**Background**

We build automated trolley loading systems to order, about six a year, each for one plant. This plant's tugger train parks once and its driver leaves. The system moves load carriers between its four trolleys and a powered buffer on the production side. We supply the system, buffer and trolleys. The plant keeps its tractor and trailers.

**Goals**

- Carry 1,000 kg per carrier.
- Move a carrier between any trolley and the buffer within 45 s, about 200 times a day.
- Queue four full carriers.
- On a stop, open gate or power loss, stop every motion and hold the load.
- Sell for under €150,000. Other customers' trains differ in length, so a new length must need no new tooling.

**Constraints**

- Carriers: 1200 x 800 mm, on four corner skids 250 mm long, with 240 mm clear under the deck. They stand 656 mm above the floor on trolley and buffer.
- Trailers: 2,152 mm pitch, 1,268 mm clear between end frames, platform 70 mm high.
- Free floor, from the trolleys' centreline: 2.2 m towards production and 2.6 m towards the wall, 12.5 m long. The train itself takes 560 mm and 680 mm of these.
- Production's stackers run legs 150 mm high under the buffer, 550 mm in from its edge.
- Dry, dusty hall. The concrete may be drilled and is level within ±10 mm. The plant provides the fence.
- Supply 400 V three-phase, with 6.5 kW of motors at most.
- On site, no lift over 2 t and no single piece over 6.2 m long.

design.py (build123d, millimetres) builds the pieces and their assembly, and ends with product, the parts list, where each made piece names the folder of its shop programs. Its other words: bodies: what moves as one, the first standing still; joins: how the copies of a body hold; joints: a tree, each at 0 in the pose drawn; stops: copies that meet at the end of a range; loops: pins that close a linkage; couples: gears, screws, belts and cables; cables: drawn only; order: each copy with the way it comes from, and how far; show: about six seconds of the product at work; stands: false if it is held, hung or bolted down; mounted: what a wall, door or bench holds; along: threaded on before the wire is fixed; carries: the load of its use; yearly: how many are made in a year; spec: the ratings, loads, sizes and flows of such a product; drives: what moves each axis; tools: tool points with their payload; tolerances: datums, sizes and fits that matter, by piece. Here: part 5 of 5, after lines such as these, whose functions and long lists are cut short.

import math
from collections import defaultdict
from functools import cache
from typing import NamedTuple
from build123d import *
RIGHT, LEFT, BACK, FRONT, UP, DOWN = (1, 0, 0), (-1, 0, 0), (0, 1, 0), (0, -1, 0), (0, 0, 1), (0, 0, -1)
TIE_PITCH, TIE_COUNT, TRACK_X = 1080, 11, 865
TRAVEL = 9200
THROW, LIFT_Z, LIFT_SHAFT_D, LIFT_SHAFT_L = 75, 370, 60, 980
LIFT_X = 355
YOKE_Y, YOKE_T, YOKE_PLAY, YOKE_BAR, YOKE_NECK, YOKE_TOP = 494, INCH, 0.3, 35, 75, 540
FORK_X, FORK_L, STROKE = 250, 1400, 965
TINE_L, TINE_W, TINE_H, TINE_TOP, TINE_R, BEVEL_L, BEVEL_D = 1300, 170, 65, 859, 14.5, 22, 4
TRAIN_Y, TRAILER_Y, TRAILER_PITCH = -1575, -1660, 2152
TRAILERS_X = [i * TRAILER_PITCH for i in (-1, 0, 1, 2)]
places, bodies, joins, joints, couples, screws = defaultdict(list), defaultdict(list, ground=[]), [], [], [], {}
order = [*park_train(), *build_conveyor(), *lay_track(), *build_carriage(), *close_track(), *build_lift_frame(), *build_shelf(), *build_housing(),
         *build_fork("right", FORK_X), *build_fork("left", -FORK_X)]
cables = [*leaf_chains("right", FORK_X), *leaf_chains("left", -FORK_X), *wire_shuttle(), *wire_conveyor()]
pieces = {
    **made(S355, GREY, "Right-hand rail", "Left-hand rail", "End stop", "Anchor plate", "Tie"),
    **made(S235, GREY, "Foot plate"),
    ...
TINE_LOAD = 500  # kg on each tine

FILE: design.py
product = {
    "name": "Automated trolley loading system",
    "yearly": 6,
    "pieces": pieces,
    "bodies": dict(bodies),
    "joins": joins,
    "joints": joints,
    "couples": couples,
    "loops": [{"type": "slot", "between": ["lift frame", "crank roller 1"], "at": [-LIFT_X, -YOKE_Y - YOKE_T / 2, LIFT_Z - THROW], "axis": BACK, "along": RIGHT}],
    "stops": [{"joint": "travel", "at": TRACK_X - TRAVEL / 2, "between": ["Chassis end-1", "Track buffer-1"]},
              {"joint": "travel", "at": TRACK_X + TRAVEL / 2, "between": ["Chassis end-2", "Track buffer-2"]},
              {"joint": "reach", "at": 0, "between": ["Tail block-1", "Roller block-1"]},
              {"joint": "reach", "at": -STROKE, "between": ["Tail block-1", "Home buffer-1"]}],
    "drives": [{"joint": "travel", "by": ["Travel gearmotor-1", "Travel gear output-1"], "rated": 2100, "peak": 3400, "speed": 1000, "brake": True},
               {"joint": "eccentric", "by": ["Lift gearmotor-1", "Lift gear output-1"], "rated": 1550, "peak": 2300, "speed": 75, "brake": True},
               {"joint": "reach", "by": ["Fork gearmotor-1", "Fork gear output-1"], "rated": 8000, "peak": 12000, "speed": 167, "brake": True},
               {"joint": "conveyor", "by": ["Conveyor gearmotor-1", "Conveyor gear output-1"], "rated": 125, "peak": 200, "speed": 240, "brake": True}],
    "tools": [{"on": f"Tine-{i + 1}", "at": [x, -3 * STROKE, TINE_TOP], "payload_kg": TINE_LOAD} for i, x in enumerate((FORK_X, -FORK_X))],
    "carries": [{"on": ["Tine-1", "Tine-2"], "newtons": 2 * TINE_LOAD * 9.81}],
    "tolerances": {"together": [["First member", "Rib"]]},
    "cables": cables,
    "order": order,
    "show": [{"move": {"eccentric": 180}, "seconds": 1},
             {"move": {"reach": -STROKE}, "seconds": 1},
             {"move": {"travel": TRAILERS_X[3]}, "seconds": 1.5},
             {"move": {"reach": -TRAIN_Y / 3 - STROKE}, "seconds": 1},
             {"move": {"eccentric": 0}, "seconds": 1},
             {"move": {"reach": -STROKE, "conveyor": 360}, "seconds": 1}],
    "stands": False,
    "mounted": [name for name in bodies["ground"] if name.startswith(("Foot plate", "Anchor plate", "Stand foot", "Trailer", "Tractor"))],
    "spec": {"grams": 3_700_000,  # an estimate: shuttle 1.2 t, track 0.7 t, conveyor 0.8 t, trailers and trolleys 1 t; the tractor isn't counted
             "volts": 400, "watts": 6500}}
